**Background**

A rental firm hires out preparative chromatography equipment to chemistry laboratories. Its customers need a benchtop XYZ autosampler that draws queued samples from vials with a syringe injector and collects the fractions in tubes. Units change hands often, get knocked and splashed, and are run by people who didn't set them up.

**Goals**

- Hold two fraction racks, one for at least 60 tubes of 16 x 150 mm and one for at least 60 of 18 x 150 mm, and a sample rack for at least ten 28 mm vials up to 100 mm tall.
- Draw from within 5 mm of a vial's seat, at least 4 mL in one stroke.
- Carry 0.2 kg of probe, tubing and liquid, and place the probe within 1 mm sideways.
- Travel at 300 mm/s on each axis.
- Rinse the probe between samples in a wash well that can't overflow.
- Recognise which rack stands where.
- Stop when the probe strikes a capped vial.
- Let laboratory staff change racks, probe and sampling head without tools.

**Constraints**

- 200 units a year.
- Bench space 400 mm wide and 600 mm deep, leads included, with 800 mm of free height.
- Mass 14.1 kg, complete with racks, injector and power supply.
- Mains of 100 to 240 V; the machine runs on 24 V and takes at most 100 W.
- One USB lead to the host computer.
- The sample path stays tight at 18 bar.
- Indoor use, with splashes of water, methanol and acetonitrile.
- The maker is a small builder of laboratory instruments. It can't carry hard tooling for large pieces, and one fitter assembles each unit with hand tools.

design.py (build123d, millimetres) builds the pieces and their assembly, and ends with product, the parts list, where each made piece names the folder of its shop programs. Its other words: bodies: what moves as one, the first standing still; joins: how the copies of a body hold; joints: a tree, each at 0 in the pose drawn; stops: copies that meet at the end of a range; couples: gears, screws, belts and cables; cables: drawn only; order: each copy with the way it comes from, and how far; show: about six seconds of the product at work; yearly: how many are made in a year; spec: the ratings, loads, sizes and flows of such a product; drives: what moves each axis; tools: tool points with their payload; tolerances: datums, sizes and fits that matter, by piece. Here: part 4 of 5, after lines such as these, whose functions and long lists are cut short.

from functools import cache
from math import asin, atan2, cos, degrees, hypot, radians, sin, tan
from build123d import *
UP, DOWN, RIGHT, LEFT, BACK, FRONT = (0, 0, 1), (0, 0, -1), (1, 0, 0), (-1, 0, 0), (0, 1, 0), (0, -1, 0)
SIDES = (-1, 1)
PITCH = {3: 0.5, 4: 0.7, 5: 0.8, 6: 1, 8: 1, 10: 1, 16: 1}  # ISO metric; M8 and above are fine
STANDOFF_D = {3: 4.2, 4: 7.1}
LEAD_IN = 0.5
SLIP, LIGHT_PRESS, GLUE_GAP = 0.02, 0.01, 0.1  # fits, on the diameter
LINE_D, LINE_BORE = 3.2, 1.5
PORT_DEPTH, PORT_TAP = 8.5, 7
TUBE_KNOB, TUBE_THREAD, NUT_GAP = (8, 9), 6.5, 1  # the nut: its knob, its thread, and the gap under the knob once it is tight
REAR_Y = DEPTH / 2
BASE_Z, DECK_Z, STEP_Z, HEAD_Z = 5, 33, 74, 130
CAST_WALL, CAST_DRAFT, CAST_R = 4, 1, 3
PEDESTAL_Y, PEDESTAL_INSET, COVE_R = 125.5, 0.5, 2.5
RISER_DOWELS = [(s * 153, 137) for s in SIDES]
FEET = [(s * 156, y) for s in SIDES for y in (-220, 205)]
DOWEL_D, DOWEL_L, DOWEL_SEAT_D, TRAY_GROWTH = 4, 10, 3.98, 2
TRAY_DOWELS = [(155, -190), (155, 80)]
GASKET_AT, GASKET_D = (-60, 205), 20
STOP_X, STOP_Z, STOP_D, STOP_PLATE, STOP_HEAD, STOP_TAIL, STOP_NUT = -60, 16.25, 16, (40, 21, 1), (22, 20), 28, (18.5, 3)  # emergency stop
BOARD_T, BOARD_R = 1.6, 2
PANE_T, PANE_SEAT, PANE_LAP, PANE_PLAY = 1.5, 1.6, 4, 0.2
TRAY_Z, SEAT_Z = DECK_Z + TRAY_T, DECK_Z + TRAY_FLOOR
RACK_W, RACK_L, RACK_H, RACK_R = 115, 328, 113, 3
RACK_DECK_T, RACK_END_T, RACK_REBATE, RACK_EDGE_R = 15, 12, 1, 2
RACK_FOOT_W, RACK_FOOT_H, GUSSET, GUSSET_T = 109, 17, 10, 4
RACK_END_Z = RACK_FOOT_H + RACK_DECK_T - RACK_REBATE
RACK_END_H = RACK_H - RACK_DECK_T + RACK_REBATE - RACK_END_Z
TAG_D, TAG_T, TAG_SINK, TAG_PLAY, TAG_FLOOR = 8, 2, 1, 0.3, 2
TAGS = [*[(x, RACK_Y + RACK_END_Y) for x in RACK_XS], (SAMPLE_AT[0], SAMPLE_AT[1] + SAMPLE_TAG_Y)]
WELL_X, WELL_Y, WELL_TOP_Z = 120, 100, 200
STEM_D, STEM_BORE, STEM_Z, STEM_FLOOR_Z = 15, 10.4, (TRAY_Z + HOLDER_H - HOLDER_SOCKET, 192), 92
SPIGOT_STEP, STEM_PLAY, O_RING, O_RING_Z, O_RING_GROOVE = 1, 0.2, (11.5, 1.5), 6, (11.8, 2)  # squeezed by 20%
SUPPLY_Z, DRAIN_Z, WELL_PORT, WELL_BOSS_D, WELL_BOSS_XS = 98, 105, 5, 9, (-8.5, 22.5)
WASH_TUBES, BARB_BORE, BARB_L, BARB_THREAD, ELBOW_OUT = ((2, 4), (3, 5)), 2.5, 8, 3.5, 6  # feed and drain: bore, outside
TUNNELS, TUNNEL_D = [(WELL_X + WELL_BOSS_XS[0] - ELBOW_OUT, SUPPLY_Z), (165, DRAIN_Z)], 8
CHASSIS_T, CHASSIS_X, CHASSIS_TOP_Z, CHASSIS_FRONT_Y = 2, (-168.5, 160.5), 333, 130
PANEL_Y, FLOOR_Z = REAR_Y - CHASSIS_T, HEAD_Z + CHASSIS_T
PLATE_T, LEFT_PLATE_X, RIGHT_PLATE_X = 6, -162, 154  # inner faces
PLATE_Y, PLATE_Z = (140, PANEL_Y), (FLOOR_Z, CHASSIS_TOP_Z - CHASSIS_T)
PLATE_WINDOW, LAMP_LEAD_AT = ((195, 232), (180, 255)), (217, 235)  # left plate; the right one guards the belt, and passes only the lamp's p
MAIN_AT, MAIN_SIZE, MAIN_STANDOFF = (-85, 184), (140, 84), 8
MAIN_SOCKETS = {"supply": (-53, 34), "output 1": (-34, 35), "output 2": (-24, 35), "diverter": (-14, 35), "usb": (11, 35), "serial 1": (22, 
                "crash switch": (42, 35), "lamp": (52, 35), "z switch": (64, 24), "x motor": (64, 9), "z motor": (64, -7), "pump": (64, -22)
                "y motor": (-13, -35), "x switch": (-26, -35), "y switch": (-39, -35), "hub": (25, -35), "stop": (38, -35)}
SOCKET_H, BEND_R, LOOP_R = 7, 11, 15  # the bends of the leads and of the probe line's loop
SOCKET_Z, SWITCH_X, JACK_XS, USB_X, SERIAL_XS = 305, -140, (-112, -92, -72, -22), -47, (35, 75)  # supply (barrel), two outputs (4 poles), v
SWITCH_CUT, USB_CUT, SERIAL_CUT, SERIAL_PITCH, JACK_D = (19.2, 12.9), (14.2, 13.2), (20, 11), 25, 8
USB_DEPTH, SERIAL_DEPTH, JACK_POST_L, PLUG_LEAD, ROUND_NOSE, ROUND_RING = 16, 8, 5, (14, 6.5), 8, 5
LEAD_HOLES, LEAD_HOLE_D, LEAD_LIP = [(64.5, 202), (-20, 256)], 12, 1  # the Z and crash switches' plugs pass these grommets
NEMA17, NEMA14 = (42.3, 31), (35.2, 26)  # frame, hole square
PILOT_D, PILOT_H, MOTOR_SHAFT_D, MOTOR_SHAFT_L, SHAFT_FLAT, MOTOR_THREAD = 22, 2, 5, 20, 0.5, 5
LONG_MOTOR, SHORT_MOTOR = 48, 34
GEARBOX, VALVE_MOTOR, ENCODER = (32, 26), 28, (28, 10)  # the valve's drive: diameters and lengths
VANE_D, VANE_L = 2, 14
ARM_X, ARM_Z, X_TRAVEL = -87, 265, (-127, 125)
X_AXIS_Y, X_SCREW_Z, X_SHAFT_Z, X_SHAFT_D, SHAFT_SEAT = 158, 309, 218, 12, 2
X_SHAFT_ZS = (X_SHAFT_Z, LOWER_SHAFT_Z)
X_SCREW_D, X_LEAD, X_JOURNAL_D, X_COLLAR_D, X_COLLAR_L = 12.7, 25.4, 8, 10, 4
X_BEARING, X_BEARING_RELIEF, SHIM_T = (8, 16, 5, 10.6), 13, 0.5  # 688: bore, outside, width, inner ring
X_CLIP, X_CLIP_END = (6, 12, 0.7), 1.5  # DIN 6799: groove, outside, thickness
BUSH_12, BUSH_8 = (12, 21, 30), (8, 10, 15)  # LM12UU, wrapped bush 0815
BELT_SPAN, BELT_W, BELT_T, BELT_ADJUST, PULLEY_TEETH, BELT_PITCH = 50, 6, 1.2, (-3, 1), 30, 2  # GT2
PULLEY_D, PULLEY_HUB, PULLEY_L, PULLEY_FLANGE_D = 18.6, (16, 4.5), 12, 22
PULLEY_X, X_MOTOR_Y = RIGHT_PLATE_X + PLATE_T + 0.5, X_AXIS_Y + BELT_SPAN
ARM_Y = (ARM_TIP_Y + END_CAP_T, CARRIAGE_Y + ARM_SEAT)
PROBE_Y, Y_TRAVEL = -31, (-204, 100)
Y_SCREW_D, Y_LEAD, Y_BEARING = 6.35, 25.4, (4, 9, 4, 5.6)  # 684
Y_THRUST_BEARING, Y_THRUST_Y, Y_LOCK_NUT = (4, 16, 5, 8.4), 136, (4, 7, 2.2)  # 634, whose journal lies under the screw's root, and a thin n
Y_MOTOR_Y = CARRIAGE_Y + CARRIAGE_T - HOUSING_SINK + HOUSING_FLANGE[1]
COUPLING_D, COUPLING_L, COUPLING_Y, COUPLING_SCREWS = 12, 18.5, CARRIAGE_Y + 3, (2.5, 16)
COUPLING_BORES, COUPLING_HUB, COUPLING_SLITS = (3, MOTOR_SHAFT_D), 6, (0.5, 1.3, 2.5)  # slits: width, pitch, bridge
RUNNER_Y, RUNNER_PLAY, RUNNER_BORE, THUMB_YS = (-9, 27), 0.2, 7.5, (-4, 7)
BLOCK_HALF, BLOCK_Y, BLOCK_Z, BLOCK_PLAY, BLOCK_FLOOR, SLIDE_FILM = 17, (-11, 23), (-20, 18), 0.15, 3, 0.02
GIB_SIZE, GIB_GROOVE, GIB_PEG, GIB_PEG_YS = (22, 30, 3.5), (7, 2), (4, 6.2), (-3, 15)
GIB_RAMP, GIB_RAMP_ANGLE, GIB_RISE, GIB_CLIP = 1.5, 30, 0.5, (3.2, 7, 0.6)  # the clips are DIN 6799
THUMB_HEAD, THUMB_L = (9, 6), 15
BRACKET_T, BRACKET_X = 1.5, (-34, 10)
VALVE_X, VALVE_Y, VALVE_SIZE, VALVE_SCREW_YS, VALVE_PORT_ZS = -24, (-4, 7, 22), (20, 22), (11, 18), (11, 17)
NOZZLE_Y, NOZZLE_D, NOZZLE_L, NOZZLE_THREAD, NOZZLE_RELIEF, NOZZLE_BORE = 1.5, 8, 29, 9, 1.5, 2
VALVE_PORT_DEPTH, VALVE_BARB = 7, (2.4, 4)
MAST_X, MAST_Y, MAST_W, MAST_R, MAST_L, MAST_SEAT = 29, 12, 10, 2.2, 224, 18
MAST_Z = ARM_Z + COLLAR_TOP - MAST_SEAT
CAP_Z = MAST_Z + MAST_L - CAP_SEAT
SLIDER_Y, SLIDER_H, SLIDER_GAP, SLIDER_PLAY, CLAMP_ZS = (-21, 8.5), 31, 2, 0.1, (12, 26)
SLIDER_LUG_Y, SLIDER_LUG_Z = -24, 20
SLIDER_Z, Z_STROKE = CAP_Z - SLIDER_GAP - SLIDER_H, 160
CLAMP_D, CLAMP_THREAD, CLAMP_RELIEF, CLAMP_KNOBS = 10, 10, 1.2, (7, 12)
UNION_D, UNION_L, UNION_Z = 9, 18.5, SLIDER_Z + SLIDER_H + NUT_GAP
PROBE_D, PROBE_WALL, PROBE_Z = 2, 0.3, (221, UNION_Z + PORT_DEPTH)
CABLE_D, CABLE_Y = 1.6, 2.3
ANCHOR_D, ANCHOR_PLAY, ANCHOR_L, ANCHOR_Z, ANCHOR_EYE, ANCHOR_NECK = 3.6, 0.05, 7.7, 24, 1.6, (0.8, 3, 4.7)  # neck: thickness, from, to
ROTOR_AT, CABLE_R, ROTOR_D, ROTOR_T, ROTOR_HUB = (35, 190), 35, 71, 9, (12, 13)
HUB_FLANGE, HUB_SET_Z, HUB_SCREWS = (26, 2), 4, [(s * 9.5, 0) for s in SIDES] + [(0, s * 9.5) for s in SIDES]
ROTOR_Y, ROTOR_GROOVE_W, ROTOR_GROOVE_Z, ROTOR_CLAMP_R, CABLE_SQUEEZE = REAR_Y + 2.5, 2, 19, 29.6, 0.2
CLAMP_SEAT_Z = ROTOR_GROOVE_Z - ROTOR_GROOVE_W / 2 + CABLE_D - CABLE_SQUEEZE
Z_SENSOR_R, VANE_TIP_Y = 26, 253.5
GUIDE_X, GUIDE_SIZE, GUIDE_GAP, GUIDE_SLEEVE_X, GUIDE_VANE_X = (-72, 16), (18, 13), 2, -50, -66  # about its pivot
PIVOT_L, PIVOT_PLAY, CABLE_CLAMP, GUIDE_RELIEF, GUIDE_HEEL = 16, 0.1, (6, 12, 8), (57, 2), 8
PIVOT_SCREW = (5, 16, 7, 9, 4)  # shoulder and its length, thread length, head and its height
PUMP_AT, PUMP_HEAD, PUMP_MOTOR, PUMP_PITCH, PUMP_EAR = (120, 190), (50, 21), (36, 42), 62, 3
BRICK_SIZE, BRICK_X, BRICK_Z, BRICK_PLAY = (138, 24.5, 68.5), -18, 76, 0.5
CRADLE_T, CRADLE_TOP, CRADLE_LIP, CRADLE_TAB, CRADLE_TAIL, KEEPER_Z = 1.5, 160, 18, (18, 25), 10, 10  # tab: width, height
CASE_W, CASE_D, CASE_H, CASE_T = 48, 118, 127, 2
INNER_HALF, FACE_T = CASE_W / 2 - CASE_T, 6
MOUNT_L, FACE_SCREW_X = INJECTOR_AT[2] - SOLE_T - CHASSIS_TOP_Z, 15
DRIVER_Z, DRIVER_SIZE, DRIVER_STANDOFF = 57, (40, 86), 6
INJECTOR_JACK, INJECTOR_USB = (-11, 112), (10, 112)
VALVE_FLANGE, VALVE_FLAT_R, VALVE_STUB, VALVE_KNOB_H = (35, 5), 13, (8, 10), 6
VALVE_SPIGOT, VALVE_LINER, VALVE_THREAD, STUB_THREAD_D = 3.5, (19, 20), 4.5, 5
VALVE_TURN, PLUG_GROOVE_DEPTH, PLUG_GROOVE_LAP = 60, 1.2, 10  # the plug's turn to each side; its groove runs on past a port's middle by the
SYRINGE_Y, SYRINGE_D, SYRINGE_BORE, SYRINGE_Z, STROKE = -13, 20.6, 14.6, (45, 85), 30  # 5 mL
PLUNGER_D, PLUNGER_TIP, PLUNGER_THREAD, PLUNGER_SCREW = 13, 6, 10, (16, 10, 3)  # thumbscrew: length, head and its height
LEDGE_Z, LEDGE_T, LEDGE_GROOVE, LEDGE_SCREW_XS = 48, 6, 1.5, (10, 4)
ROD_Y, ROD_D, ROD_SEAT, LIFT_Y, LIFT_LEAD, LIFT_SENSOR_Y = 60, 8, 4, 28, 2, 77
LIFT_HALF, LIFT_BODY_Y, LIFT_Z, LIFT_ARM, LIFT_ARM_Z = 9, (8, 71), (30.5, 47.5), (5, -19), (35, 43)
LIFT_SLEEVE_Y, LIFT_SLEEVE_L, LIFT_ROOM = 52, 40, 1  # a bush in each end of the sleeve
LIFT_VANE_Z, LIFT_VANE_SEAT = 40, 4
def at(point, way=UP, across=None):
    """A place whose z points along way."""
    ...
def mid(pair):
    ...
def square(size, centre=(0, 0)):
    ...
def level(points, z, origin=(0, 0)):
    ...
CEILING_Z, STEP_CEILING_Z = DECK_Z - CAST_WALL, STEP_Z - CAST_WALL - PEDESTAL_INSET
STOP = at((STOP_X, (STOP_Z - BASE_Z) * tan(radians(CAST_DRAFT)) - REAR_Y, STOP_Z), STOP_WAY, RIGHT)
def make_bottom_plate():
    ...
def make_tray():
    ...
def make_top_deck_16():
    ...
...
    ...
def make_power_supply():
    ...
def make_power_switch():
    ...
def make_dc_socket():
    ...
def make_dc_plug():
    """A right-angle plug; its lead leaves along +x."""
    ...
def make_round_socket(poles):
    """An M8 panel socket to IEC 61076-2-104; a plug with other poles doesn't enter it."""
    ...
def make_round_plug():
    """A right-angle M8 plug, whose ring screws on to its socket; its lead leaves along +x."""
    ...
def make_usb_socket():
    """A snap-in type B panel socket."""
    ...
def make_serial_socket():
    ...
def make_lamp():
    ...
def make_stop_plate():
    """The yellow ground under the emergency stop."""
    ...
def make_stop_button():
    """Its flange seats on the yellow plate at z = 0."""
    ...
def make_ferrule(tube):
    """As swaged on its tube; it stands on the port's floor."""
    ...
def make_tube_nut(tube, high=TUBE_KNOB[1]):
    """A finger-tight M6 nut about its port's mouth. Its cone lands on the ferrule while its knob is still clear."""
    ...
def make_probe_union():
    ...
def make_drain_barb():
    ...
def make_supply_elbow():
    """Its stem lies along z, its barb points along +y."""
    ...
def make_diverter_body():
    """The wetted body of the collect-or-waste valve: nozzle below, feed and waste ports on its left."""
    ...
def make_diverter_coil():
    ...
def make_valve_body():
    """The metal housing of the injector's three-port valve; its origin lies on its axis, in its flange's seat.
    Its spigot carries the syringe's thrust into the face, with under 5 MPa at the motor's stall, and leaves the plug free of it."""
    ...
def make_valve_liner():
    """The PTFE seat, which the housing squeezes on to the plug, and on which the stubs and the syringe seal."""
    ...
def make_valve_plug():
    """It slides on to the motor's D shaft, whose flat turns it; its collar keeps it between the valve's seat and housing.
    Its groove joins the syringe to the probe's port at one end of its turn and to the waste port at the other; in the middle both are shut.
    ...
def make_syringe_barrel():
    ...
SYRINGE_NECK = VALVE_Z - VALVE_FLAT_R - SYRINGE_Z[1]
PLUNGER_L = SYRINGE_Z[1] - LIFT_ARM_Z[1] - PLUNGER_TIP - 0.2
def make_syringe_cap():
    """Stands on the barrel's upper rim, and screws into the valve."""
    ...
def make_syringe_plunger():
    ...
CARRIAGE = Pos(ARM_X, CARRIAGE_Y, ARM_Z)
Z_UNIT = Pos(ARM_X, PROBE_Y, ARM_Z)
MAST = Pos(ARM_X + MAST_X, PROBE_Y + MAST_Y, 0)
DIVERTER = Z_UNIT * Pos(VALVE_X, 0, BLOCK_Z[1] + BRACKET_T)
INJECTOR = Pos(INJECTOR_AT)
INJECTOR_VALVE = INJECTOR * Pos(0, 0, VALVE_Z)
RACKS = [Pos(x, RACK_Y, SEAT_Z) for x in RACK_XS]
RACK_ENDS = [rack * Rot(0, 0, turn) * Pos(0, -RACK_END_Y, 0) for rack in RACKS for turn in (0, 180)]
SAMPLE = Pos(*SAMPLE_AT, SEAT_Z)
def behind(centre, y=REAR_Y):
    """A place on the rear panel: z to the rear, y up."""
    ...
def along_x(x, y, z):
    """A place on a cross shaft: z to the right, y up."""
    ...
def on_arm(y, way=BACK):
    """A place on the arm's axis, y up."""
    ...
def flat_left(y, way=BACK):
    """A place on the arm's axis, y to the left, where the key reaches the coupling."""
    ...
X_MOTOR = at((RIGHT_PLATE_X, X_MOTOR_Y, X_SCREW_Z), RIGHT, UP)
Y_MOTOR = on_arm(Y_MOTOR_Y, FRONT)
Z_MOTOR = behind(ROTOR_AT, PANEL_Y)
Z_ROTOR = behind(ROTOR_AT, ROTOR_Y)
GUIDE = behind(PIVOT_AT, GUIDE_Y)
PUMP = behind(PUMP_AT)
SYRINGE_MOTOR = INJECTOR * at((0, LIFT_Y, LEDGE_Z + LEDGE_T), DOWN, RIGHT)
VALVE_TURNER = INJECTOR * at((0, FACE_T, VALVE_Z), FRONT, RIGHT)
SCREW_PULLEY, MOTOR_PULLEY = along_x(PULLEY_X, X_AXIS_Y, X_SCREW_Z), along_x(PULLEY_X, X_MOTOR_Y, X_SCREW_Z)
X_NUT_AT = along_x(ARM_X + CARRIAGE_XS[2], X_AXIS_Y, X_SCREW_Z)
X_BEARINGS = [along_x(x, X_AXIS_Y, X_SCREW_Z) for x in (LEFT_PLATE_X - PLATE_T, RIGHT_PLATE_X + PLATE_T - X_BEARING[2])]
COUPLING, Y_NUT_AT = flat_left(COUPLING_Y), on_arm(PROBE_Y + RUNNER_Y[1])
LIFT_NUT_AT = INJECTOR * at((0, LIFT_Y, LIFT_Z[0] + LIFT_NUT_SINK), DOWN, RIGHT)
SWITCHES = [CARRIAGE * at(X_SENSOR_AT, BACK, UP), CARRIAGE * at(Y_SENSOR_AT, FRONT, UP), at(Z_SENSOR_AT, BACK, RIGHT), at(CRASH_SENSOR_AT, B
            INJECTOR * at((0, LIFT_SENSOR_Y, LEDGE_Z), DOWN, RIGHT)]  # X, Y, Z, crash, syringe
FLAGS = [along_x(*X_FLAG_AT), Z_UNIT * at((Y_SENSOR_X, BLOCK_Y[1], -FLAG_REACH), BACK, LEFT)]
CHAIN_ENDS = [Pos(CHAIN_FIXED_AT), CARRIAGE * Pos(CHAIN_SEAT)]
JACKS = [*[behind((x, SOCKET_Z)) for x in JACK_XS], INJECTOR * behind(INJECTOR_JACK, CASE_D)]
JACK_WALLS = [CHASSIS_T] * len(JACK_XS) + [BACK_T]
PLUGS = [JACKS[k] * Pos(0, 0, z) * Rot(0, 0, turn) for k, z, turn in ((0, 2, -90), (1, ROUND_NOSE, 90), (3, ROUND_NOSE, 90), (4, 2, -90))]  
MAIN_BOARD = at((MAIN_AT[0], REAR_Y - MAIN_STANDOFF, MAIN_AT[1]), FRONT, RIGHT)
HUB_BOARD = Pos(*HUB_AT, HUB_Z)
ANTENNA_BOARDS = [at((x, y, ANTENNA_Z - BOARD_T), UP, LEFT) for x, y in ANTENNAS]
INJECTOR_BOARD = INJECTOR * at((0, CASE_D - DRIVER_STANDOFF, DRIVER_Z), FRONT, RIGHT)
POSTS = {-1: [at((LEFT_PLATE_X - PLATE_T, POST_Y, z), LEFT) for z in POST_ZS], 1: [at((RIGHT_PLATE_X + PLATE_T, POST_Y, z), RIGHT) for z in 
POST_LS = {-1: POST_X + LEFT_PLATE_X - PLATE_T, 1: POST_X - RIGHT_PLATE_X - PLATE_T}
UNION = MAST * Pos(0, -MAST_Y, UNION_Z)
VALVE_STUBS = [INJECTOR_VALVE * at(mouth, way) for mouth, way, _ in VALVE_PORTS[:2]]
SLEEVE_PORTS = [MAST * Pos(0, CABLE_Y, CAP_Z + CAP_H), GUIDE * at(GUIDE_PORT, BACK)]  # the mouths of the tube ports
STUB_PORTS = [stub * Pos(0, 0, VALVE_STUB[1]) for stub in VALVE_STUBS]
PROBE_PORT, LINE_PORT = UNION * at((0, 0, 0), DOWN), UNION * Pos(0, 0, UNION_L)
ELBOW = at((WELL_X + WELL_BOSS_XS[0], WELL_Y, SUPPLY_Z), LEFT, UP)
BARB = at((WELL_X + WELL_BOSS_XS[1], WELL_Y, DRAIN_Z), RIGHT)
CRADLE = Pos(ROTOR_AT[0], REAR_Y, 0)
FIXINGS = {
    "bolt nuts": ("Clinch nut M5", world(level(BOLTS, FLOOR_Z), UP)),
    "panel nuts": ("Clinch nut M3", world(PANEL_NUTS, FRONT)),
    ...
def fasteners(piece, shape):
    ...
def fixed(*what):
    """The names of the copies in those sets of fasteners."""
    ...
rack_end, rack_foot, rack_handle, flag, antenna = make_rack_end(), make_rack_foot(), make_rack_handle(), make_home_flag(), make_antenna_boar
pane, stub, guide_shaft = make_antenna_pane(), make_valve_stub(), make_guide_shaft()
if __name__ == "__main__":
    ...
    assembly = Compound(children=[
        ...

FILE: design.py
        *[at((x, PEDESTAL_Y + PEDESTAL_INSET, z), BACK) * make_ring(TUNNEL_D - 2, TUNNEL_D, REAR_Y - PEDESTAL_Y - PEDESTAL_INSET) for x, z in TUNNELS],  # Tunnel liner
        make_bottom_plate(),  # Bottom plate-1
        *[at(p, DOWN) * make_rubber_foot() for p in level(FEET, BASE_Z)],  # Foot
        *[Pos(p) * make_pin(DOWEL_D, DOWEL_L) for p in level(RISER_DOWELS, STEP_CEILING_Z) + level(TRAY_DOWELS, DECK_Z - DOWEL_L / 2)],  # Dowel
        Pos(*GASKET_AT, FLOOR_Z) * make_grommet(GASKET_D, CHASSIS_T),  # Cable gasket-1
        Pos(*GASKET_AT, STEP_Z) * make_grommet(GASKET_D, STEP_Z - STEP_CEILING_Z),  # Base gasket-1
        *[behind(place) * make_grommet(LEAD_HOLE_D, CHASSIS_T, LEAD_LIP) for place in LEAD_HOLES],  # Lead grommet
        at((RIGHT_PLATE_X, *LAMP_LEAD_AT), LEFT) * make_grommet(LEAD_HOLE_D, PLATE_T, LEAD_LIP),  # Plate grommet-1
        HUB_BOARD * make_hub_board(),  # Hub board-1
        *[place * antenna for place in ANTENNA_BOARDS],  # Antenna board
        *[Pos(p) * pane for p in level(TAGS, DECK_Z - PANE_SEAT)],  # Antenna pane
        STOP * make_stop_plate(),  # Stop plate-1
        STOP * Pos(0, 0, STOP_PLATE[2]) * make_stop_button(),  # Stop button-1
        STOP * Pos(0, 0, -CAST_WALL - STOP_NUT[1]) * make_ring(STOP_D, *STOP_NUT),  # Stop nut-1
        Pos(0, 0, DECK_Z) * make_tray(),  # Tray-1
        RACKS[0] * Pos(0, 0, RACK_H - RACK_DECK_T) * make_top_deck_16(),  # Top deck 16-1
        RACKS[1] * Pos(0, 0, RACK_H - RACK_DECK_T) * make_top_deck_18(),  # Top deck 18-1
        RACKS[0] * Pos(0, 0, RACK_FOOT_H) * make_lower_deck_16(),  # Lower deck 16-1
        RACKS[1] * Pos(0, 0, RACK_FOOT_H) * make_lower_deck_18(),  # Lower deck 18-1
        *[place * Pos(0, 0, RACK_END_Z) * rack_end for place in RACK_ENDS],  # Rack end
        *[place * rack_foot for place in RACK_ENDS],  # Rack foot
        *[rack * Pos(0, -RACK_L / 2, RACK_END_Z + RACK_END_H) * rack_handle for rack in RACKS],  # Rack handle
        SAMPLE * make_sample_rack(),  # Sample rack-1
        SAMPLE * TAG_BAR_AT * make_tag_holder(),  # Tag holder-1
        *[place * make_pin(TAG_D, TAG_T) for place in (*[end * Pos(0, 0, TAG_FLOOR) for end in RACK_ENDS[1::2]], SAMPLE * TAG_BAR_AT * Pos(0, 0, TAG_SINK))],  # Rack tag
        Pos(WELL_X, WELL_Y, TRAY_Z) * make_well_holder(),  # Well holder-1
        Pos(WELL_X, WELL_Y, 0) * make_wash_well(),  # Wash well-1
        Pos(WELL_X, WELL_Y, STEM_Z[0] + O_RING_Z) * Torus((O_RING[0] + O_RING[1]) / 2, O_RING[1] / 2),  # Well ring-1
        ELBOW * make_supply_elbow(),  # Supply elbow-1
        BARB * make_drain_barb(),  # Drain barb-1
        make_chassis(),  # Chassis-1
        make_cover(),  # Cover-1
        at(LAMP_AT, LAMP_WAY) * make_lamp(),  # Lamp-1
        *[place * make_hex_post(POST_LS[-1]) for place in POSTS[-1]],  # Short cover post
        *[place * make_hex_post(POST_LS[1]) for place in POSTS[1]],  # Long cover post
        *fasteners("Injector post", make_hex_post(MOUNT_L)),  # Injector post
        at((0, PLATE_Y[0], 0), FRONT, RIGHT) * make_splash_shield(),  # Splash shield-1

        Pos(LEFT_PLATE_X, 0, 0) * make_left_plate(),  # Left plate-1
        Pos(RIGHT_PLATE_X, 0, 0) * make_right_plate(),  # Right plate-1
        *[along_x(LEFT_PLATE_X - SHAFT_SEAT, X_AXIS_Y, z) * guide_shaft for z in X_SHAFT_ZS],  # Guide shaft
        along_x(X_SCREW_START, X_AXIS_Y, X_SCREW_Z) * make_x_screw(),  # X screw-1
        along_x(X_CLIP_X, X_AXIS_Y, X_SCREW_Z) * make_clip(*X_CLIP),  # X clip-1
        X_NUT_AT * make_x_nut(),  # X nut-1
        X_NUT_AT * make_nut_collar(),  # Nut collar-1
        *[place * inner_ring(X_BEARING) for place in X_BEARINGS],  # X bearing inner
        *[place * outer_ring(X_BEARING) for place in X_BEARINGS],  # X bearing outer
        *[along_x(x, X_AXIS_Y, X_SCREW_Z) * make_ring(X_JOURNAL_D + 0.1, X_COLLAR_D, SHIM_T) for x in (X_CLIP_X + X_CLIP[2], PULLEY_X - SHIM_T)],  # X washer
        *[place * make_stepper(NEMA17, LONG_MOTOR) for place in (X_MOTOR, Z_MOTOR)],  # Long motor
        *[place * make_stepper_rotor(NEMA17, LONG_MOTOR) for place in (along_x(RIGHT_PLATE_X, X_MOTOR_Y, X_SCREW_Z), Z_MOTOR)],  # Long motor rotor
        SCREW_PULLEY * make_pulley(X_JOURNAL_D),  # Screw pulley-1
        MOTOR_PULLEY * make_pulley(MOTOR_SHAFT_D),  # Motor pulley-1
        along_x(PULLEY_X + PULLEY_HUB[1] + 0.75, X_AXIS_Y + BELT_SPAN / 2, X_SCREW_Z) * make_belt(),  # Belt-1
        CARRIAGE * make_x_carriage(),  # X carriage-1
        *[along_x(ARM_X + x, X_AXIS_Y, ARM_Z + z) * make_ring(*BUSH_12) for x, z in BUSHINGS],  # X ball bushing
        *[place * make_home_switch() for place in SWITCHES],  # Home switch
        *[place * flag for place in FLAGS],  # Home flag
        make_chain_shelf(),  # Chain shelf-1
        CARRIAGE * make_chain_bracket(),  # Chain bracket-1
        *[place * make_chain_end() for place in CHAIN_ENDS],  # Chain end
        Y_MOTOR * make_stepper(NEMA17, SHORT_MOTOR),  # Y motor-1
        flat_left(Y_MOTOR_Y, FRONT) * make_stepper_rotor(NEMA17, SHORT_MOTOR),  # Y motor rotor-1
        COUPLING * make_y_coupling(),  # Y coupling-1
        Y_MOTOR * make_y_bearing_housing(),  # Y bearing housing-1
        on_arm(Y_THRUST_Y) * inner_ring(Y_THRUST_BEARING),  # Y thrust bearing inner-1
        on_arm(Y_THRUST_Y) * outer_ring(Y_THRUST_BEARING),  # Y thrust bearing outer-1
        on_arm(Y_THRUST_Y, FRONT) * make_circlip(),  # Y circlip-1
        on_arm(Y_LOCK_Y) * make_lock_nut(),  # Y lock nut-1
        flat_left(Y_SCREW_START) * make_y_screw(),  # Y screw-1
        Y_NUT_AT * make_y_nut(),  # Y nut-1
        on_arm(Y_SCREW_START) * inner_ring(Y_BEARING),  # Y bearing inner-1
        on_arm(Y_SCREW_START) * outer_ring(Y_BEARING),  # Y bearing outer-1
        on_arm(Y_SCREW_START - SHIM_T) * make_ring(Y_BEARING[1] - 2.2, Y_BEARING[1] - 0.2, SHIM_T),  # Bearing wave washer-1
        Pos(ARM_X, ARM_Y[0], ARM_Z) * make_arm(),  # Arm-1
        Pos(ARM_X, ARM_Y[0], ARM_Z) * make_end_cap(),  # End cap-1
        Z_UNIT * make_y_runner(),  # Y runner-1
        Z_UNIT * make_y_block(),  # Y block-1
        Z_UNIT * Pos(0, 0, GIB_Z) * make_y_gib(),  # Y gib-1
        *[Z_UNIT * Pos(0, y, BLOCK_WAY[1][0]) * make_ring(GIB_PEG[0] + 0.3, 9, GIB_Z - BLOCK_WAY[1][0]) for y in GIB_PEG_YS],  # Gib wave spring
        *[Z_UNIT * at((0, y, GIB_CLIP_Z), DOWN, RIGHT) * make_clip(*GIB_CLIP) for y in GIB_PEG_YS],  # Gib clip
        Z_UNIT * Pos(0, 0, BLOCK_Z[1]) * make_valve_bracket(),  # Valve bracket-1
        *[Z_UNIT * Pos(0, y, BLOCK_Z[1] + BRACKET_T) * make_thumbscrew(4, THUMB_L, *THUMB_HEAD) for y in THUMB_YS],  # Block thumbscrew
        DIVERTER * make_diverter_body(),  # Diverter body-1
        DIVERTER * make_diverter_coil(),  # Diverter coil-1
        DIVERTER * Pos(0, NOZZLE_Y, VALVE_PORT_DEPTH - NOZZLE_THREAD) * make_nozzle(),  # Nozzle-1
        MAST * Pos(0, 0, MAST_Z) * make_mast(),  # Mast-1
        MAST * Pos(0, 0, CAP_Z) * make_mast_cap(),  # Mast cap-1
        MAST * Pos(0, 0, SLIDER_Z) * make_z_slider(),  # Z slider-1
        MAST * at((0, CABLE_Y - ANCHOR_EYE, SLIDER_Z + ANCHOR_Z), BACK, UP) * make_cable_anchor(),  # Cable anchor-1
        MAST * at((0, -MAST_Y - PROBE_D / 2, SLIDER_Z + CLAMP_ZS[0]), FRONT) * make_short_clamp(),  # Short clamp-1
        MAST * at((0, -MAST_Y - TUBE_KNOB[0] / 2, SLIDER_Z + CLAMP_ZS[1]), FRONT) * make_long_clamp(),  # Long clamp-1
        MAST * Pos(0, -MAST_Y, PROBE_Z[0]) * make_probe(),  # Probe-1
        UNION * make_probe_union(),  # Probe union-1
        PROBE_PORT * Rot(0, 0, 15) * make_tube_nut(PROBE_D),  # Probe nut-1
        PROBE_PORT * Pos(0, 0, -PORT_DEPTH) * make_ferrule(PROBE_D),  # Probe ferrule-1
        LINE_PORT * make_tube_nut(LINE_D),  # Line nut-1
        *[port * make_tube_nut(LINE_D) for port in SLEEVE_PORTS],  # Sleeve nut
        *[port * Pos(0, 0, -PORT_DEPTH) * make_ferrule(LINE_D) for port in (*SLEEVE_PORTS, LINE_PORT, *STUB_PORTS)],  # Ferrule
        Z_ROTOR * make_z_rotor(),  # Z rotor-1
        Z_ROTOR * make_rotor_hub(),  # Rotor hub-1
        Z_ROTOR * Pos(0, ROTOR_CLAMP_R, CLAMP_SEAT_Z) * make_thumbscrew(3, *CABLE_CLAMP),  # Cable clamp-1
        behind(ROTOR_AT) * make_z_stator(),  # Z stator-1
        behind(ROTOR_AT, REAR_Y + LINER_Z) * make_stator_liner(),  # Stator liner-1
        GUIDE * make_guide_block(),  # Guide block-1
        GUIDE * Pos(0, 0, GUIDE_SIZE[1]) * make_ring(PIVOT_SCREW[0] + 0.2, PIVOT_SCREW[3], PIVOT_SCREW[1] - GUIDE_SIZE[1]),  # Pivot wave washer-1
        GUIDE * make_pivot_screw(),  # Pivot screw-1
        *[place * make_pin(VANE_D, VANE_L) for place in (*[at((x, VANE_TIP_Y, z), BACK) for x, _, z in (Z_SENSOR_AT, CRASH_SENSOR_AT)],
                                                         INJECTOR * at((0, LIFT_BODY_Y[1] - LIFT_VANE_SEAT, LIFT_VANE_Z), BACK))],  # Vane pin
        PUMP * make_pump_housing(),  # Wash pump-1
        PUMP * make_pump_rotor(),  # Pump rotor-1
        PUMP * Pos(0, 0, PUMP_HEAD[1]) * make_pump_shoe(),  # Pump shoe-1
        CRADLE * make_supply_cradle(),  # Supply cradle-1
        CRADLE * Pos(BRICK_X, CRADLE_T + 0.25, BRICK_Z) * make_power_supply(),  # Power supply-1
        MAIN_BOARD * make_main_board(),  # Main board-1
        behind((SWITCH_X, SOCKET_Z)) * make_power_switch(),  # Power switch-1
        *[place * make_dc_socket() for place in JACKS[::4]],  # DC socket
        *[place * make_round_socket(4) for place in JACKS[1:3]],  # Output socket
        JACKS[3] * make_round_socket(3),  # Valve socket-1
        *[place * Pos(0, 0, -wall - 4) * make_nut(JACK_D, 13, 4) for place, wall in zip(JACKS, JACK_WALLS)],  # Socket nut
        *[place * make_dc_plug() for place in PLUGS[::3]],  # DC plug
        PLUGS[1] * make_round_plug(),  # Output plug-1
        PLUGS[2] * make_round_plug(),  # Diverter plug-1
        *[place * make_usb_socket() for place in (behind((USB_X, SOCKET_Z)), INJECTOR * behind(INJECTOR_USB, CASE_D))],  # USB socket
        *[behind((x, SOCKET_Z)) * make_serial_socket() for x in SERIAL_XS],  # Serial socket
        INJECTOR * make_injector_sole(),  # Injector sole-1
        INJECTOR * make_injector_face(),  # Injector face-1
        INJECTOR * Rot(0, 0, 90) * make_injector_case(),  # Injector case-1
        INJECTOR * along_x(-CASE_W / 2, 0, 0) * make_injector_side(),  # Injector side-1
        INJECTOR * make_injector_back(),  # Injector back-1
        INJECTOR_BOARD * make_injector_board(),  # Injector board-1
        INJECTOR * Pos(0, 0, LEDGE_Z) * make_motor_ledge(),  # Motor ledge-1
        INJECTOR * make_ledge_strut(),  # Ledge strut-1
        INJECTOR * Pos(0, ROD_Y, -ROD_SEAT) * make_guide_rod(),  # Guide rod-1
        INJECTOR * make_plunger_carriage(),  # Plunger carriage-1
        *[INJECTOR * Pos(0, ROD_Y, LIFT_Z[0] + z) * make_ring(BUSH_8[0] + SLIP, *BUSH_8[1:]) for z in (LEAD_IN, LIFT_SLEEVE_L - LEAD_IN - BUSH_8[2])],  # Plunger bush
        SYRINGE_MOTOR * make_stepper(NEMA17, SHORT_MOTOR),  # Syringe motor-1
        SYRINGE_MOTOR * make_syringe_screw(),  # Syringe screw-1
        LIFT_NUT_AT * make_syringe_nut(),  # Syringe nut-1
        VALVE_TURNER * make_valve_drive(),  # Valve motor-1
        VALVE_TURNER * make_stepper_rotor(NEMA14, GEARBOX[1]),  # Valve motor rotor-1
        INJECTOR_VALVE * make_valve_body(),  # Injector valve-1
        INJECTOR_VALVE * make_valve_liner(),  # Valve liner-1
        *[place * stub for place in VALVE_STUBS],  # Valve stub
        VALVE_TURNER * Pos(0, 0, FACE_T) * make_valve_plug(),  # Valve plug-1
        *[port * make_tube_nut(LINE_D, VALVE_KNOB_H) for port in STUB_PORTS],  # Valve fitting
        INJECTOR * Pos(0, SYRINGE_Y, SYRINGE_Z[0]) * make_syringe_barrel(),  # Syringe barrel-1
        INJECTOR * Pos(0, SYRINGE_Y, SYRINGE_Z[1]) * make_syringe_cap(),  # Syringe cap-1
        INJECTOR * Pos(0, SYRINGE_Y, LIFT_ARM_Z[1]) * make_syringe_plunger(),  # Syringe plunger-1
        INJECTOR * Pos(0, SYRINGE_Y, LIFT_ARM_Z[1] + PLUNGER_L) * make_pin(SYRINGE_BORE - 2 * SLIP, PLUNGER_TIP),  # Plunger tip-1
        *fasteners("Plunger thumbscrew", make_thumbscrew(3, *PLUNGER_SCREW)),  # Plunger thumbscrew
        *fasteners("Clinch nut M3", make_clinch_nut(3)),  # Clinch nut M3
        *fasteners("Clinch nut M4", make_clinch_nut(4)),  # Clinch nut M4
        *fasteners("Clinch nut M5", make_clinch_nut(5)),  # Clinch nut M5
        *fasteners("Standoff M3x6", make_ring(3, STANDOFF_D[3], DRIVER_STANDOFF)),  # Standoff M3x6
        *fasteners("Standoff M3x8", make_ring(3, STANDOFF_D[3], MAIN_STANDOFF)),  # Standoff M3x8
        *fasteners("Standoff M4x16", make_ring(4, STANDOFF_D[4], PIVOT_L)),  # Standoff M4x16
        *fasteners("Jack post", make_hex_post(JACK_POST_L)),  # Jack post
        *fasteners("Nut M3", make_nut(3, 5.5, 2.4)),  # Nut M3
        *fasteners("Button screw M3x6", make_screw("ISO7380", 3, 6)),  # Button screw M3x6
        *fasteners("Button screw M3x8", make_screw("ISO7380", 3, 8)),  # Button screw M3x8
        *fasteners("Button screw M3x10", make_screw("ISO7380", 3, 10)),  # Button screw M3x10
        *fasteners("Button screw M3x12", make_screw("ISO7380", 3, 12)),  # Button screw M3x12
        *fasteners("Button screw M4x12", make_screw("ISO7380", 4, 12)),  # Button screw M4x12
        *fasteners("Button screw M4x16", make_screw("ISO7380", 4, 16)),  # Button screw M4x16
        *fasteners("Button screw M4x30", make_screw("ISO7380", 4, 30)),  # Button screw M4x30
        *fasteners("Button screw M5x12", make_screw("ISO7380", 5, 12)),  # Button screw M5x12
        *fasteners("Cap screw M3x12", make_screw("ISO4762", 3, 12)),  # Cap screw M3x12
        *fasteners("Cap screw M3x25", make_screw("ISO4762", 3, 25)),  # Cap screw M3x25
        *fasteners("Cap screw M3x35", make_screw("ISO4762", 3, 35)),  # Cap screw M3x35
        *fasteners("Cap screw M5x65", make_screw("ISO4762", 5, 65)),  # Cap screw M5x65
        *fasteners("Cap screw M4x100", make_screw("ISO4762", 4, 100)),  # Cap screw M4x100
        *fasteners("Set screw M3x4", make_screw("ISO4026", 3, 4)),  # Set screw M3x4
        *fasteners("Set screw M3x6", make_screw("ISO4026", 3, 6)),  # Set screw M3x6
        *fasteners("Set screw M4x5", make_screw("ISO4026", 4, 5)),  # Set screw M4x5
        *fasteners("Set screw M4x8", make_screw("ISO4026", 4, 8)),  # Set screw M4x8
        *fasteners("Set screw M5x10", make_screw("ISO4026", 5, 10)),  # Set screw M5x10
        *fasteners("Cover screw", make_screw("ISO7380", 3, 8)),  # Cover screw
        *fasteners("Flag screw", make_screw("ISO7380", 3, 8)),  # Flag screw
        *fasteners("End cap screw", make_screw("ISO7380", 3, 10)),  # End cap screw
    ])


# ---------------------------------------------------------------- product

AL, AL_SHEET, AL_CAST, AL_PROFILE, ACETAL, SHAFTING = "aluminium 6061-T6", "aluminium 5052-H32", "aluminium A356", "aluminium 6063-T6", "acetal (POM)", "hardened shaft steel"
BLACK_COAT, BLACK_ANODISED, BLACK, WHITE, CREAM, BEIGE = "#1d1d1c paint", "#1c1c1d anodised", "#191919 plastic", "#ececea plastic", "#e6e1d3 plastic", "#dcc59c plastic"
MADE = {
    (AL_CAST, BLACK_COAT): ["Base", "Riser"],
    (AL_SHEET, BLACK_COAT): ["Chassis", "Bottom plate", "Chain shelf"],
    (AL_SHEET, BLACK_ANODISED): ["Home flag", "Chain bracket"],
    (AL_SHEET, "aluminium"): ["Valve bracket"],
    ("steel DC01", "#3a3a38 paint"): ["Injector case", "Injector side", "Injector back", "Supply cradle"],
    (AL, BLACK_ANODISED): ["Left plate", "Right plate", "X carriage", "Nut collar", "Injector sole", "Injector face", "Motor ledge", "Ledge strut", "Plunger carriage"],
    (AL_PROFILE, BLACK_ANODISED): ["Arm", "Mast"],
    (AL, "aluminium"): ["Y bearing housing"],
    (SHAFTING, "steel"): ["Guide shaft", "Guide rod"],
    ("stainless steel 316", "stainless steel"): ["Probe", "Nozzle"],
    ("brass C360", "brass"): ["Cable anchor"],
    ("PP", BLACK): ["Tray", "Well holder", "Sample rack", "Tag holder", "Splash shield"],
    ("PP", CREAM): ["Top deck 16", "Top deck 18", "Lower deck 16", "Lower deck 18", "Rack end", "Rack foot"],
    ("PETG", CREAM): ["Rack handle"],
    ("PP", WHITE): ["Wash well", "Cover"],
    (ACETAL, BLACK): ["End cap", "Y runner", "Y block", "Y gib", "Mast cap", "Z slider", "Z rotor", "Z stator", "Guide block"],
    (ACETAL, BEIGE): ["Short clamp", "Long clamp"],
    ("FR4", "green plastic"): ["Main board", "Hub board", "Antenna board", "Injector board"],
    ("PET", BLACK): ["Antenna pane"],
    ("PTFE", WHITE): ["Stator liner"],
}


def thread(male, d, start, end):
    return {"male": male, "d": d, "pitch": PITCH[d], "from": list(start), "to": list(end)}


def bought(name, material, finish, grams, *threads):
    return {"bought": name, "material": material, "finish": finish, "grams": grams, **({"threads": list(threads)} if threads else {})}


def motor_threads(frame):
    return [thread(False, 3, (x, y, 0), (x, y, -MOTOR_THREAD)) for x, y in square(frame[1])]


def post_threads(length):
    return thread(True, 3, (0, 0, 0), (0, 0, -PLATE_T)), thread(False, 3, (0, 0, length), (0, 0, max(1, length - 6)))


def port_thread(z, way):
    return thread(False, 6, (0, 0, z), (0, 0, z - way[2] * PORT_TAP))


def pulley_thread(bore):
    return thread(False, 3, (0, PULLEY_HUB[0] / 2, PULLEY_HUB[1] / 2), (0, bore / 2, PULLEY_HUB[1] / 2))


LONG_STEPPER, Y_STEPPER = "stepper motor NEMA 17 x 48, 1.8 deg, 0.5 N m, 1.5 A", "stepper motor NEMA 17 x 34, 1.8 deg, 0.28 N m, 1.2 A"
SYRINGE_STEPPER, VALVE_STEPPER = "stepper motor NEMA 17 x 34 with lead screw 6.35 x 2 and flanged nut, 0.28 N m, 1.2 A", "stepper motor NEMA 14 x 28, 0.12 N m, 0.8 A, with planetary gearbox 5.2:1 and encoder"
X_LEAD_SCREW, Y_LEAD_SCREW = "lead screw 12.7 x 25.4, PTFE coated, with flanged acetal nut", "lead screw 6.35 x 25.4, PTFE coated, with flanged acetal nut"
Y_FIXED_BEARING = "deep groove ball bearing 634-2RS, 4 x 16 x 5"
WASH_PUMP, SYRINGE = "two-channel peristaltic pump with gear motor 24 V 8 W, tubes 2 x 4 and 3 x 5", "glass syringe 5 mL, 30 mm stroke, 3 mm wall"
ROTARY_VALVE, DIVERTER_VALVE = "three-port rotary valve with end stops, PTFE seat in an aluminium housing", "three-way solenoid valve 24 V 3 W, PEEK"
STOP_SET = "emergency stop button for a 16 mm hole, sealed, latching, two break contacts, with ring nut and yellow plate"
BARB_NOSE = thread(True, WELL_PORT, (0, 0, 0), (0, 0, -BARB_THREAD))
TUBE_NUT_NOSE = thread(True, 6, (0, 0, NUT_GAP), (0, 0, NUT_GAP - TUBE_THREAD))
SOCKET_THREAD = thread(True, JACK_D, (0, 0, -8), (0, 0, ROUND_NOSE))
PLUG_THREAD = thread(False, JACK_D, (0, 0, -ROUND_RING), (0, 0, 0))
STANDARDS = {"Button screw": "ISO7380", "Cap screw": "ISO4762", "Set screw": "ISO4026", "Nut": "ISO4032", "Clinch nut": "CLINCH", "Standoff": "STANDOFF"}

PIECES = {name: {"folder": name.lower().replace(" ", "_"), "material": material, "finish": finish} for (material, finish), names in MADE.items() for name in names}
for name in ("Short clamp", "Long clamp"):
    PIECES[name]["threads"] = [thread(True, 4, (0, 0, 0), (0, 0, CLAMP_THREAD - CLAMP_RELIEF))]
PIECES["Z slider"]["threads"] = [thread(False, 4, (0, y, z), (0, -MAST_Y, z)) for y, z in zip((SLIDER_Y[0], SLIDER_LUG_Y), CLAMP_ZS)]
PIECES["Wash well"]["threads"] = [thread(False, WELL_PORT, (x, 0, z), (x - way * BARB_THREAD, 0, z)) for x, z, way in zip(WELL_BOSS_XS, (SUPPLY_Z, DRAIN_Z), SIDES)]

for name, _ in FIXINGS.values():
    kind, _, size = name.rpartition(" ")
    if kind in STANDARDS:
        PIECES[name] = {"bought": f"{STANDARDS[kind]} {size}", "material": "stainless steel A2", "finish": "blackened steel" if "screw" in kind else "stainless steel"}
PIECES |= {
    "Cover screw": {"bought": "ISO7380 M3x8", "material": "PA6", "finish": WHITE},
    "Flag screw": {"bought": "ISO7380 M3x8", "material": "PA6", "finish": BLACK},
    "End cap screw": {"bought": "ISO7380 M3x10", "material": "PEEK", "finish": BLACK},
    "Dowel": {"bought": f"ISO2338 {DOWEL_D}x{DOWEL_L}", "material": "stainless steel A2"},
    "Vane pin": bought(f"grooved pin ISO8740 {VANE_D} x {VANE_L}", "stainless steel", "stainless steel", 0.35),
    "X bearing inner": {"bought": "BEARING 688"},
    "X bearing outer": {"bought": "BEARING 688"},
    "Y bearing inner": {"bought": "BEARING 684"},
    "Y bearing outer": {"bought": "BEARING 684"},
    "Y thrust bearing inner": bought(Y_FIXED_BEARING, "bearing steel 100Cr6", "steel", 1.5),
    "Y thrust bearing outer": bought(Y_FIXED_BEARING, "bearing steel 100Cr6", "steel", 3.9),
    "Y lock nut": {"bought": f"ISO4035 M{Y_LOCK_NUT[0]}", "material": "stainless steel A2"},
    "Y circlip": bought("internal circlip DIN 472 16 x 1", "stainless spring steel 301", "steel", 0.6),
    "Y coupling": bought("slit coupling 12 x 18.5, bores 3 and 5, with set screw threads M3, 0.5 N m", "aluminium", "aluminium", 4,
                         *[thread(False, 3, (0, COUPLING_D / 2, z), (0, bore / 2, z)) for z, bore in zip(COUPLING_SCREWS, COUPLING_BORES)]),
    "Gib clip": {"bought": f"DIN6799 {GIB_CLIP[0]}", "material": "stainless steel A2"},
    "Socket nut": {"bought": "ISO4035 M8x1", "material": "stainless steel A2"},
    "DC socket": {"bought": "JACK 5.5x2.1"},
    "Output socket": bought("M8 panel socket, 4 poles, 4 A", "brass", "steel", 6, SOCKET_THREAD),
    "Valve socket": bought("M8 panel socket, 3 poles, 4 A", "brass", "steel", 6, SOCKET_THREAD),
    "Output plug": bought("right-angle M8 plug, 4 poles", "PVC", BLACK, 6, PLUG_THREAD),
    "Diverter plug": bought("right-angle M8 plug, 3 poles", "PVC", BLACK, 6, PLUG_THREAD),
    "X clip": {"bought": f"DIN6799 {X_CLIP[0]}", "material": "stainless steel A2"},
    "Power switch": {"bought": "SWITCH rocker", "finish": BLACK},
    "Foot": bought("screw-on rubber foot 18 x 5 with moulded-in steel washer", "rubber", "black rubber", 2),
    "Cable gasket": bought("rubber grommet 20 x 2", "rubber", "black rubber", 1),
    "Base gasket": bought("rubber grommet 20 x 4.5", "rubber", "black rubber", 1.5),
    "Lead grommet": bought("rubber grommet 12 x 2, bore 10", "rubber", "black rubber", 0.3),
    "Plate grommet": bought("rubber grommet 12 x 6, bore 10", "rubber", "black rubber", 0.5),
    "Rack tag": bought("RFID disc tag 8 x 2", "PPS", BLACK, 0.3),
    "Supply elbow": bought("barbed swivel elbow M5, with sealing face", "PP", WHITE, 0.7, BARB_NOSE),
    "Drain barb": bought("barbed fitting M5 for 3 mm tube, with sealing face", "PP", WHITE, 0.3, BARB_NOSE),
    "Lamp": bought("snap-in panel LED 6 mm, red and blue, with lead and in-line plug", "PC", "#202430 plastic", 1),
    "Stop plate": bought(STOP_SET, "PA6", "#e3b61c plastic", 0.7),
    "Stop button": bought(STOP_SET, "PA6", "#b02020 plastic", 12, thread(True, STOP_D, (0, 0, 0), (0, 0, -10))),
    "Stop nut": bought(STOP_SET, "PA6", BLACK, 0.3, thread(False, STOP_D, (0, 0, 0), (0, 0, STOP_NUT[1]))),
    "Short cover post": bought("hex spacer M3 x 7, male-female", "brass", "brass", 1.5, *post_threads(POST_LS[-1])),
    "Long cover post": bought("hex spacer M3 x 15, male-female", "brass", "brass", 3, *post_threads(POST_LS[1])),
    "Injector post": bought("hex spacer M3 x 15, male-female, black", "brass", BLACK_COAT, 3, *post_threads(MOUNT_L)),
    "Jack post": bought("D-sub jack post M3 x 5", "brass", "steel", 1, *post_threads(JACK_POST_L)),
    "Well ring": {"bought": "ORING {}x{}".format(*O_RING), "material": "rubber EPDM", "finish": "black rubber"},
    "Tunnel liner": bought("nylon tube 8 x 6, cut to length", "PA6", BLACK, 3),
    "X screw": bought(X_LEAD_SCREW, "stainless steel", "blackened steel", 270),
    "X nut": bought(X_LEAD_SCREW, "acetal", BLACK, 8),
    "Y screw": bought(Y_LEAD_SCREW, "stainless steel", "blackened steel", 80, thread(True, Y_LOCK_NUT[0], *[(0, 0, z) for z in Y_LOCK_THREAD])),
    "Y nut": bought(Y_LEAD_SCREW, "acetal", WHITE, 3),
    "X washer": bought("bearing shim 8 x 10 x 0.5", "stainless steel", "stainless steel", 0.1),
    "Pivot wave washer": bought("crest-to-crest wave spring 5.2 x 9, 7 turns of 0.28 x 1.5, free height 4.4, 40 N/mm", "spring steel", "steel", 0.5),  # 56 N in its gap of 3
    "Pivot screw": bought("shoulder screw 5 x 16, M4", "stainless steel", "stainless steel", 4.8, thread(True, 4, (0, 0, 0), (0, 0, -PIVOT_SCREW[2]))),
    "Gib wave spring": bought("wave spring 4.3 x 9, free height 2, 12 N/mm", "stainless spring steel 301", "steel", 0.1),
    "Rotor hub": bought("flange hub, bore 5, with set screw thread M3", "stainless steel", "stainless steel", 15, thread(False, 3, (0, ROTOR_HUB[0] / 2, HUB_SET_Z), (0, MOTOR_SHAFT_D / 2, HUB_SET_Z))),
    "Bearing wave washer": bought("wave washer for 684 bearing, free height 1.1", "spring steel", "steel", 0.1),
    "X ball bushing": bought("linear ball bearing LM12UU", "steel", "steel", 42),
    "Plunger bush": bought("wrapped bronze bush 8 x 10 x 15, PTFE lined", "bronze", "brass", 3),
    "Long motor": bought(LONG_STEPPER, "steel", "#303234 paint", 270, *motor_threads(NEMA17)),
    "Long motor rotor": bought(LONG_STEPPER, "steel", "steel", 90),
    "Y motor": bought(Y_STEPPER, "steel", "#303234 paint", 170, *motor_threads(NEMA17)),
    "Y motor rotor": bought(Y_STEPPER, "steel", "steel", 60),
    "Syringe motor": bought(SYRINGE_STEPPER, "steel", "#303234 paint", 170, *motor_threads(NEMA17)),
    "Syringe screw": bought(SYRINGE_STEPPER, "stainless steel", "steel", 70),
    "Syringe nut": bought(SYRINGE_STEPPER, "bronze", "brass", 13),
    "Valve motor": bought(VALVE_STEPPER, "steel", "#303234 paint", 250, *motor_threads(NEMA14)),
    "Valve motor rotor": bought(VALVE_STEPPER, "steel", "steel", 35),
    "Screw pulley": bought("timing pulley GT2, 30 teeth, bore 8", "aluminium", "aluminium", 7, pulley_thread(X_JOURNAL_D)),
    "Motor pulley": bought("timing pulley GT2, 30 teeth, bore 5", "aluminium", "aluminium", 8, pulley_thread(MOTOR_SHAFT_D)),
    "Belt": bought("timing belt GT2 160 x 6", "rubber", "black rubber", 2),
    "Home switch": bought("slotted optical sensor 5 V, with lead and plug", "PC", BLACK, 2),
    "Chain end": bought("end link of cable chain 10 x 10, R18", "PA6", BLACK, 2),
    "Block thumbscrew": bought("nylon thumbscrew M4 x 15", "PA6", BLACK, 0.7, thread(True, 4, (0, 0, 0), (0, 0, -THUMB_L))),
    "Cable clamp": bought("knurled thumbscrew M3 x 6, head 12", "stainless steel", "stainless steel", 6, thread(True, 3, (0, 0, 0), (0, 0, -CABLE_CLAMP[0]))),
    "Plunger thumbscrew": bought("knurled thumbscrew M3 x 16, head 10", "stainless steel", "stainless steel", 2.7, thread(True, 3, (0, 0, 0), (0, 0, -PLUNGER_SCREW[0]))),
    "Sleeve nut": bought("finger-tight tube nut M6 for 3.2 tube, black", "acetal", BLACK, 0.6, TUBE_NUT_NOSE),
    "Line nut": bought("finger-tight tube nut M6 for 3.2 tube, black PEEK", "PEEK", BLACK, 0.6, TUBE_NUT_NOSE),
    "Probe nut": bought("finger-tight tube nut M6 for 2 tube, black PEEK", "PEEK", BLACK, 0.7, TUBE_NUT_NOSE),
    "Valve fitting": bought("finger-tight tube nut M6 for 3.2 tube, short, natural PEEK", "PEEK", "#e8e0cc plastic", 0.5, TUBE_NUT_NOSE),
    "Ferrule": bought("flat-bottom ferrule for 3.2 tube, 34 bar", "PEEK", BEIGE, 0.06),
    "Probe ferrule": bought("flat-bottom ferrule for 2 tube, 34 bar", "PEEK", BEIGE, 0.09),
    "Probe union": bought("union with two M6 flat-bottom ports, black PEEK, 34 bar", "PEEK", BLACK, 1, port_thread(0, DOWN), port_thread(UNION_L, UP)),
    "Diverter body": bought(DIVERTER_VALVE, "PEEK", "#d9cdb4 plastic", 7, thread(False, 6, (0, NOZZLE_Y, 0), (0, NOZZLE_Y, VALVE_PORT_DEPTH))),
    "Diverter coil": bought(DIVERTER_VALVE, "steel", "#55585a paint", 40, *[thread(False, 3, (0, y, 0), (0, y, 6)) for y in VALVE_SCREW_YS]),
    "Wash pump": bought(WASH_PUMP, "steel", BLACK, 260),
    "Pump rotor": bought(WASH_PUMP, "acetal", WHITE, 20),
    "Pump shoe": bought(WASH_PUMP, "PC", "clear", 5),
    "Power supply": bought("desktop power supply, 100-240 V in, 24 V 5 A out, with fuse and overload cut-out", "PC", BLACK, 340),
    "DC plug": bought("right-angle DC plug 5.5 x 2.1", "PVC", BLACK, 3),
    "USB socket": bought("snap-in USB type B panel socket", "PBT", BLACK, 5),
    "Serial socket": bought("DE-9 panel socket", "steel", "steel", 7),
    "Injector valve": bought(ROTARY_VALVE, "aluminium", BLACK_ANODISED, 25, thread(False, 6, (0, SYRINGE_Y, -VALVE_FLAT_R), (0, SYRINGE_Y, VALVE_THREAD - VALVE_FLAT_R))),
    "Valve liner": bought(ROTARY_VALVE, "PTFE", WHITE, 9),
    "Valve stub": bought(ROTARY_VALVE, "stainless steel 316", "stainless steel", 2.7, port_thread(VALVE_STUB[1], UP)),
    "Valve plug": bought(ROTARY_VALVE, "stainless steel", "stainless steel", 10),
    "Syringe barrel": bought(SYRINGE, "glass", "clear", 16),
    "Syringe cap": bought(SYRINGE, "stainless steel 316", "stainless steel", 16, thread(True, 6, (0, 0, SYRINGE_NECK), (0, 0, SYRINGE_NECK + VALVE_THREAD))),
    "Syringe plunger": bought(SYRINGE, "aluminium", "#4a4b4d anodised", 13, thread(False, 3, (0, 0, 0), (0, 0, PLUNGER_THREAD))),
    "Plunger tip": bought(SYRINGE, "PTFE", WHITE, 2),
}


def copies(piece, first, last=None):
    return [f"{piece}-{k}" for k in range(first, (last or first) + 1)]


def one(*pieces):
    """Copies by name; a name without a number is the piece's first copy."""
    return [p if p.rpartition("-")[2].isdigit() else p + "-1" for p in pieces]


BODIES = {
    "frame": one("Base"),
    "carriage": one("X carriage", "X nut", "Nut collar", *copies("X ball bushing", 1, 3), "Y motor", "Arm", "End cap", "Y bearing outer", "Bearing wave washer",
                    "Y bearing housing", "Y thrust bearing outer", "Y circlip", "Home switch", "Home switch-2", "Chain bracket", "Chain end-2")
                + fixed("bushings", "arm side", "arm top", "collar", "y motor", "x switch", "y switch", "end cap", "chain bracket", "bracket nuts", "moving chain end"),
    "x screw": one("X screw", "Screw pulley", "X clip", "X washer", "X washer-2", "X bearing inner", "X bearing inner-2") + fixed("screw pulley"),
    "x rotor": one("Long motor rotor", "Motor pulley") + fixed("motor pulley"),
    "y screw": one("Y screw", "Y coupling", "Y motor rotor", "Y bearing inner", "Y thrust bearing inner", "Y lock nut") + fixed("coupling front", "coupling rear"),
    "z unit": one("Y block", "Y runner", "Y nut", "Valve bracket", "Block thumbscrew", "Block thumbscrew-2", "Diverter body", "Diverter coil", "Nozzle", "Mast", "Mast cap",
                  "Y gib", "Gib wave spring", "Gib wave spring-2", "Gib clip", "Gib clip-2", "Sleeve nut", "Ferrule", "Home flag-2") + fixed("y nut", "y flag", "diverter", "mast", "mast cap"),
    "slider": one("Z slider", "Cable anchor", "Short clamp", "Long clamp", "Probe", "Probe nut", "Probe ferrule", "Probe union", "Line nut", "Ferrule-3"),
    "z rotor": one("Z rotor", "Rotor hub", "Long motor rotor-2", "Cable clamp", "Vane pin") + fixed("z rotor", "rotor hub"),
    "guide": one("Guide block", "Sleeve nut-2", "Ferrule-2", "Vane pin-2"),
    "pump rotor": one("Pump rotor"),
    "plunger": one("Plunger carriage", "Plunger bush", "Plunger bush-2", "Syringe nut", "Syringe plunger", "Plunger tip", "Vane pin-3") + fixed("plunger", "syringe nut"),
    "syringe screw": one("Syringe screw"),
    "valve plug": one("Valve plug", "Valve motor rotor"),
}


def joined(how, host, *guests):
    return [[guest, *one(host), how] for guest in one(*guests)]


JOINS = [
    *joined("press", "Chassis", *fixed("bolt nuts", "panel nuts", "floor nuts", "roof nuts", "main standoffs", "sensor standoffs", "pivot standoff")),
    *joined("press", "Chain shelf", *fixed("shelf nuts")), *joined("press", "Chain bracket", *fixed("bracket nuts")), *joined("press", "Supply cradle", *fixed("keeper nut")),
    *joined("press", "Bottom plate", *fixed("hub standoffs")),
    *joined("press", "Injector back", *fixed("back nuts", "driver standoffs")),
    *joined("press", "Base", *copies("Dowel", 1, 4)),
    *joined("glue", "Base", *copies("Antenna pane", 1, 3)),  # with silicone sealant
    *joined("rests", "Base", "Tray"),
    *joined("rests", "Tray", "Sample rack", *copies("Rack foot", 1, 4)),
    *joined("rests", "Rack foot-2", "Rack tag"), *joined("rests", "Rack foot-4", "Rack tag-2"), *joined("rests", "Tag holder", "Rack tag-3"),
    *joined("glue", "Riser", *copies("Tunnel liner", 1, 2)),
    *joined("press", "Well ring", "Well holder", "Wash well"),  # the well is pushed in by hand, and grips by the friction of this squeezed ring
    *joined("snap", "Cover", "Lamp"),
    *joined("snap", "Chassis", "Power switch", "USB socket", "Cable gasket", *copies("Lead grommet", 1, 2)), *joined("snap", "Base", "Base gasket"),
    *joined("snap", "Injector back", "USB socket-2"), *joined("snap", "Right plate", "Plate grommet"),
    *[join for k in (1, 2) for join in joined("press", f"DC socket-{k}", f"DC plug-{k}")],  # plugs, held by the sockets' contact springs
    *joined("rests", "Supply cradle", "Power supply"),
    *joined("glue", "X screw", "X bearing inner", "X bearing inner-2"),  # slip fits, with retaining compound
    *joined("snap", "X screw", "X clip"), *joined("press", "Y screw", "Y bearing inner"),
    *joined("press", "Y bearing housing", "Y thrust bearing outer"), *joined("snap", "Y bearing housing", "Y circlip"),
    *joined("snap", "Y gib", *copies("Gib clip", 1, 2)), *joined("crimp", "Probe", "Probe ferrule"),
    *joined("press", "Left plate", "X bearing outer"), *joined("press", "Right plate", "X bearing outer-2"),
    *joined("press", "Z rotor", "Vane pin"), *joined("press", "Guide block", "Vane pin-2"),
    *joined("press", "Plunger carriage", "Vane pin-3", "Plunger bush", "Plunger bush-2"),
]

PROBE_TIP = (ARM_X + MAST_X, PROBE_Y, PROBE_Z[0])
GUIDE_SWING = (0, degrees(asin((GUIDE_SIZE[0] / 2 + GUIDE_GAP) / hypot(GUIDE_X[1], GUIDE_SIZE[0] / 2)) - atan2(GUIDE_SIZE[0] / 2, GUIDE_X[1])))


def spot(place, *local):
    return [round(v, 2) for v in (place * Pos(*local)).position]


def joint(name, kind, on_body, moves, point, axis, limits=None, **more):
    return {"name": name, "type": kind, "on": on_body, "moves": moves, "at": list(point), "axis": list(axis), **({"range": list(limits)} if limits else {}), **more}


JOINTS = [
    joint("x", "slide", "frame", "carriage", (ARM_X, X_AXIS_Y, X_SHAFT_Z), RIGHT, [x - ARM_X for x in X_TRAVEL]),
    joint("y", "slide", "carriage", "z unit", (ARM_X, PROBE_Y, ARM_Z), BACK, [y - PROBE_Y for y in Y_TRAVEL]),
    joint("z", "slide", "z unit", "slider", spot(MAST, 0, 0, SLIDER_Z), UP, (-Z_STROKE, 0)),
    joint("syringe", "slide", "frame", "plunger", spot(INJECTOR, 0, ROD_Y, mid(LIFT_Z)), UP, (-STROKE, 0)),
    joint("valve", "hinge", "frame", "valve plug", spot(INJECTOR_VALVE, 0, 0, 0), BACK, (-VALVE_TURN, VALVE_TURN)),
    joint("wash pump", "hinge", "frame", "pump rotor", spot(PUMP, 0, 0, 0), BACK),
    joint("x screw", "hinge", "frame", "x screw", (0, X_AXIS_Y, X_SCREW_Z), RIGHT),
    joint("x rotor", "hinge", "frame", "x rotor", spot(X_MOTOR, 0, 0, 0), RIGHT),
    joint("y screw", "hinge", "carriage", "y screw", spot(Y_MOTOR, 0, 0, 0), BACK),
    joint("z rotor", "hinge", "frame", "z rotor", spot(Z_ROTOR, 0, 0, 0), BACK),
    joint("syringe screw", "hinge", "frame", "syringe screw", spot(SYRINGE_MOTOR, 0, 0, 0), UP),
    joint("crash", "hinge", "frame", "guide", spot(GUIDE, 0, 0, 0), BACK, GUIDE_SWING, holds_by=one("Pivot wave washer", "Guide block")),  # homing Z against the cap resets it
]

COUPLES = [
    {"follows": "x screw", "drive": "x", "ratio": -360 / X_LEAD, "between": one("X screw", "X nut"), "unit": True},
    {"follows": "x rotor", "drive": "x screw", "between": one("Motor pulley", "Screw pulley"), "belt": "Belt-1"},
    {"follows": "y screw", "drive": "y", "ratio": -360 / Y_LEAD, "between": one("Y screw", "Y nut"), "unit": True},
    {"follows": "z rotor", "drive": "z", "ratio": -degrees(1 / CABLE_R), "cable": True},  # the rotor is a drum: 262 degrees unwind 160 of cable
    {"follows": "syringe screw", "drive": "syringe", "ratio": -360 / LIFT_LEAD, "between": one("Syringe screw", "Syringe nut"), "unit": True},
]

# Peak is the holding torque through the screw (75% efficient, the syringe's 35%) or the rotor; rated is 60% of it.
# Z pushes through the stator's liner (friction 0.1): at the top of the stroke 5.3 N rated and 8.7 N peak reach the guide block, which trips at 2.9 N at most.
# The gib's friction takes 12 N of Y's force; Y's 634 bearing takes its thrust both ways, and is good for 150 N.
# The valve's gearbox is 80% efficient; its plug needs 0.14 N m.
DRIVES = [
    {"joint": "x", "by": one("Long motor", "Long motor rotor"), "rated": 55, "peak": 90, "speed": 330},
    {"joint": "y", "by": one("Y motor", "Y motor rotor"), "rated": 30, "peak": 50, "speed": 411},
    {"joint": "z", "by": one("Long motor-2", "Long motor rotor-2"), "rated": 8.5, "peak": 14, "speed": 476},
    {"joint": "syringe", "by": one("Syringe motor", "Syringe screw"), "rated": 180, "peak": 300, "speed": 20},
    {"joint": "valve", "by": one("Valve motor", "Valve motor rotor"), "rated": 0.3, "peak": 0.5, "speed": 360},
    {"joint": "wash pump", "by": one("Wash pump", "Pump rotor"), "rated": 0.15, "peak": 0.3, "speed": 1200},
]


def lead(d, finish, *through):
    return {"d": d, "finish": finish, "through": [[body, [round(v, 2) for v in point], [round(v, 3) for v in way]] for body, point, way in through]}


def route(*through, body="frame"):
    return [(body, point, way) for point, way in through]


def from_main(name, way):
    """Out of a keyed socket of the main board, and round to the wiring plane before it."""
    start_at = Vector(spot(MAIN_BOARD, *MAIN_SOCKETS[name], BOARD_T + SOCKET_H))
    return route((start_at, FRONT), (start_at + (Vector(FRONT) + Vector(way)) * BEND_R, way))
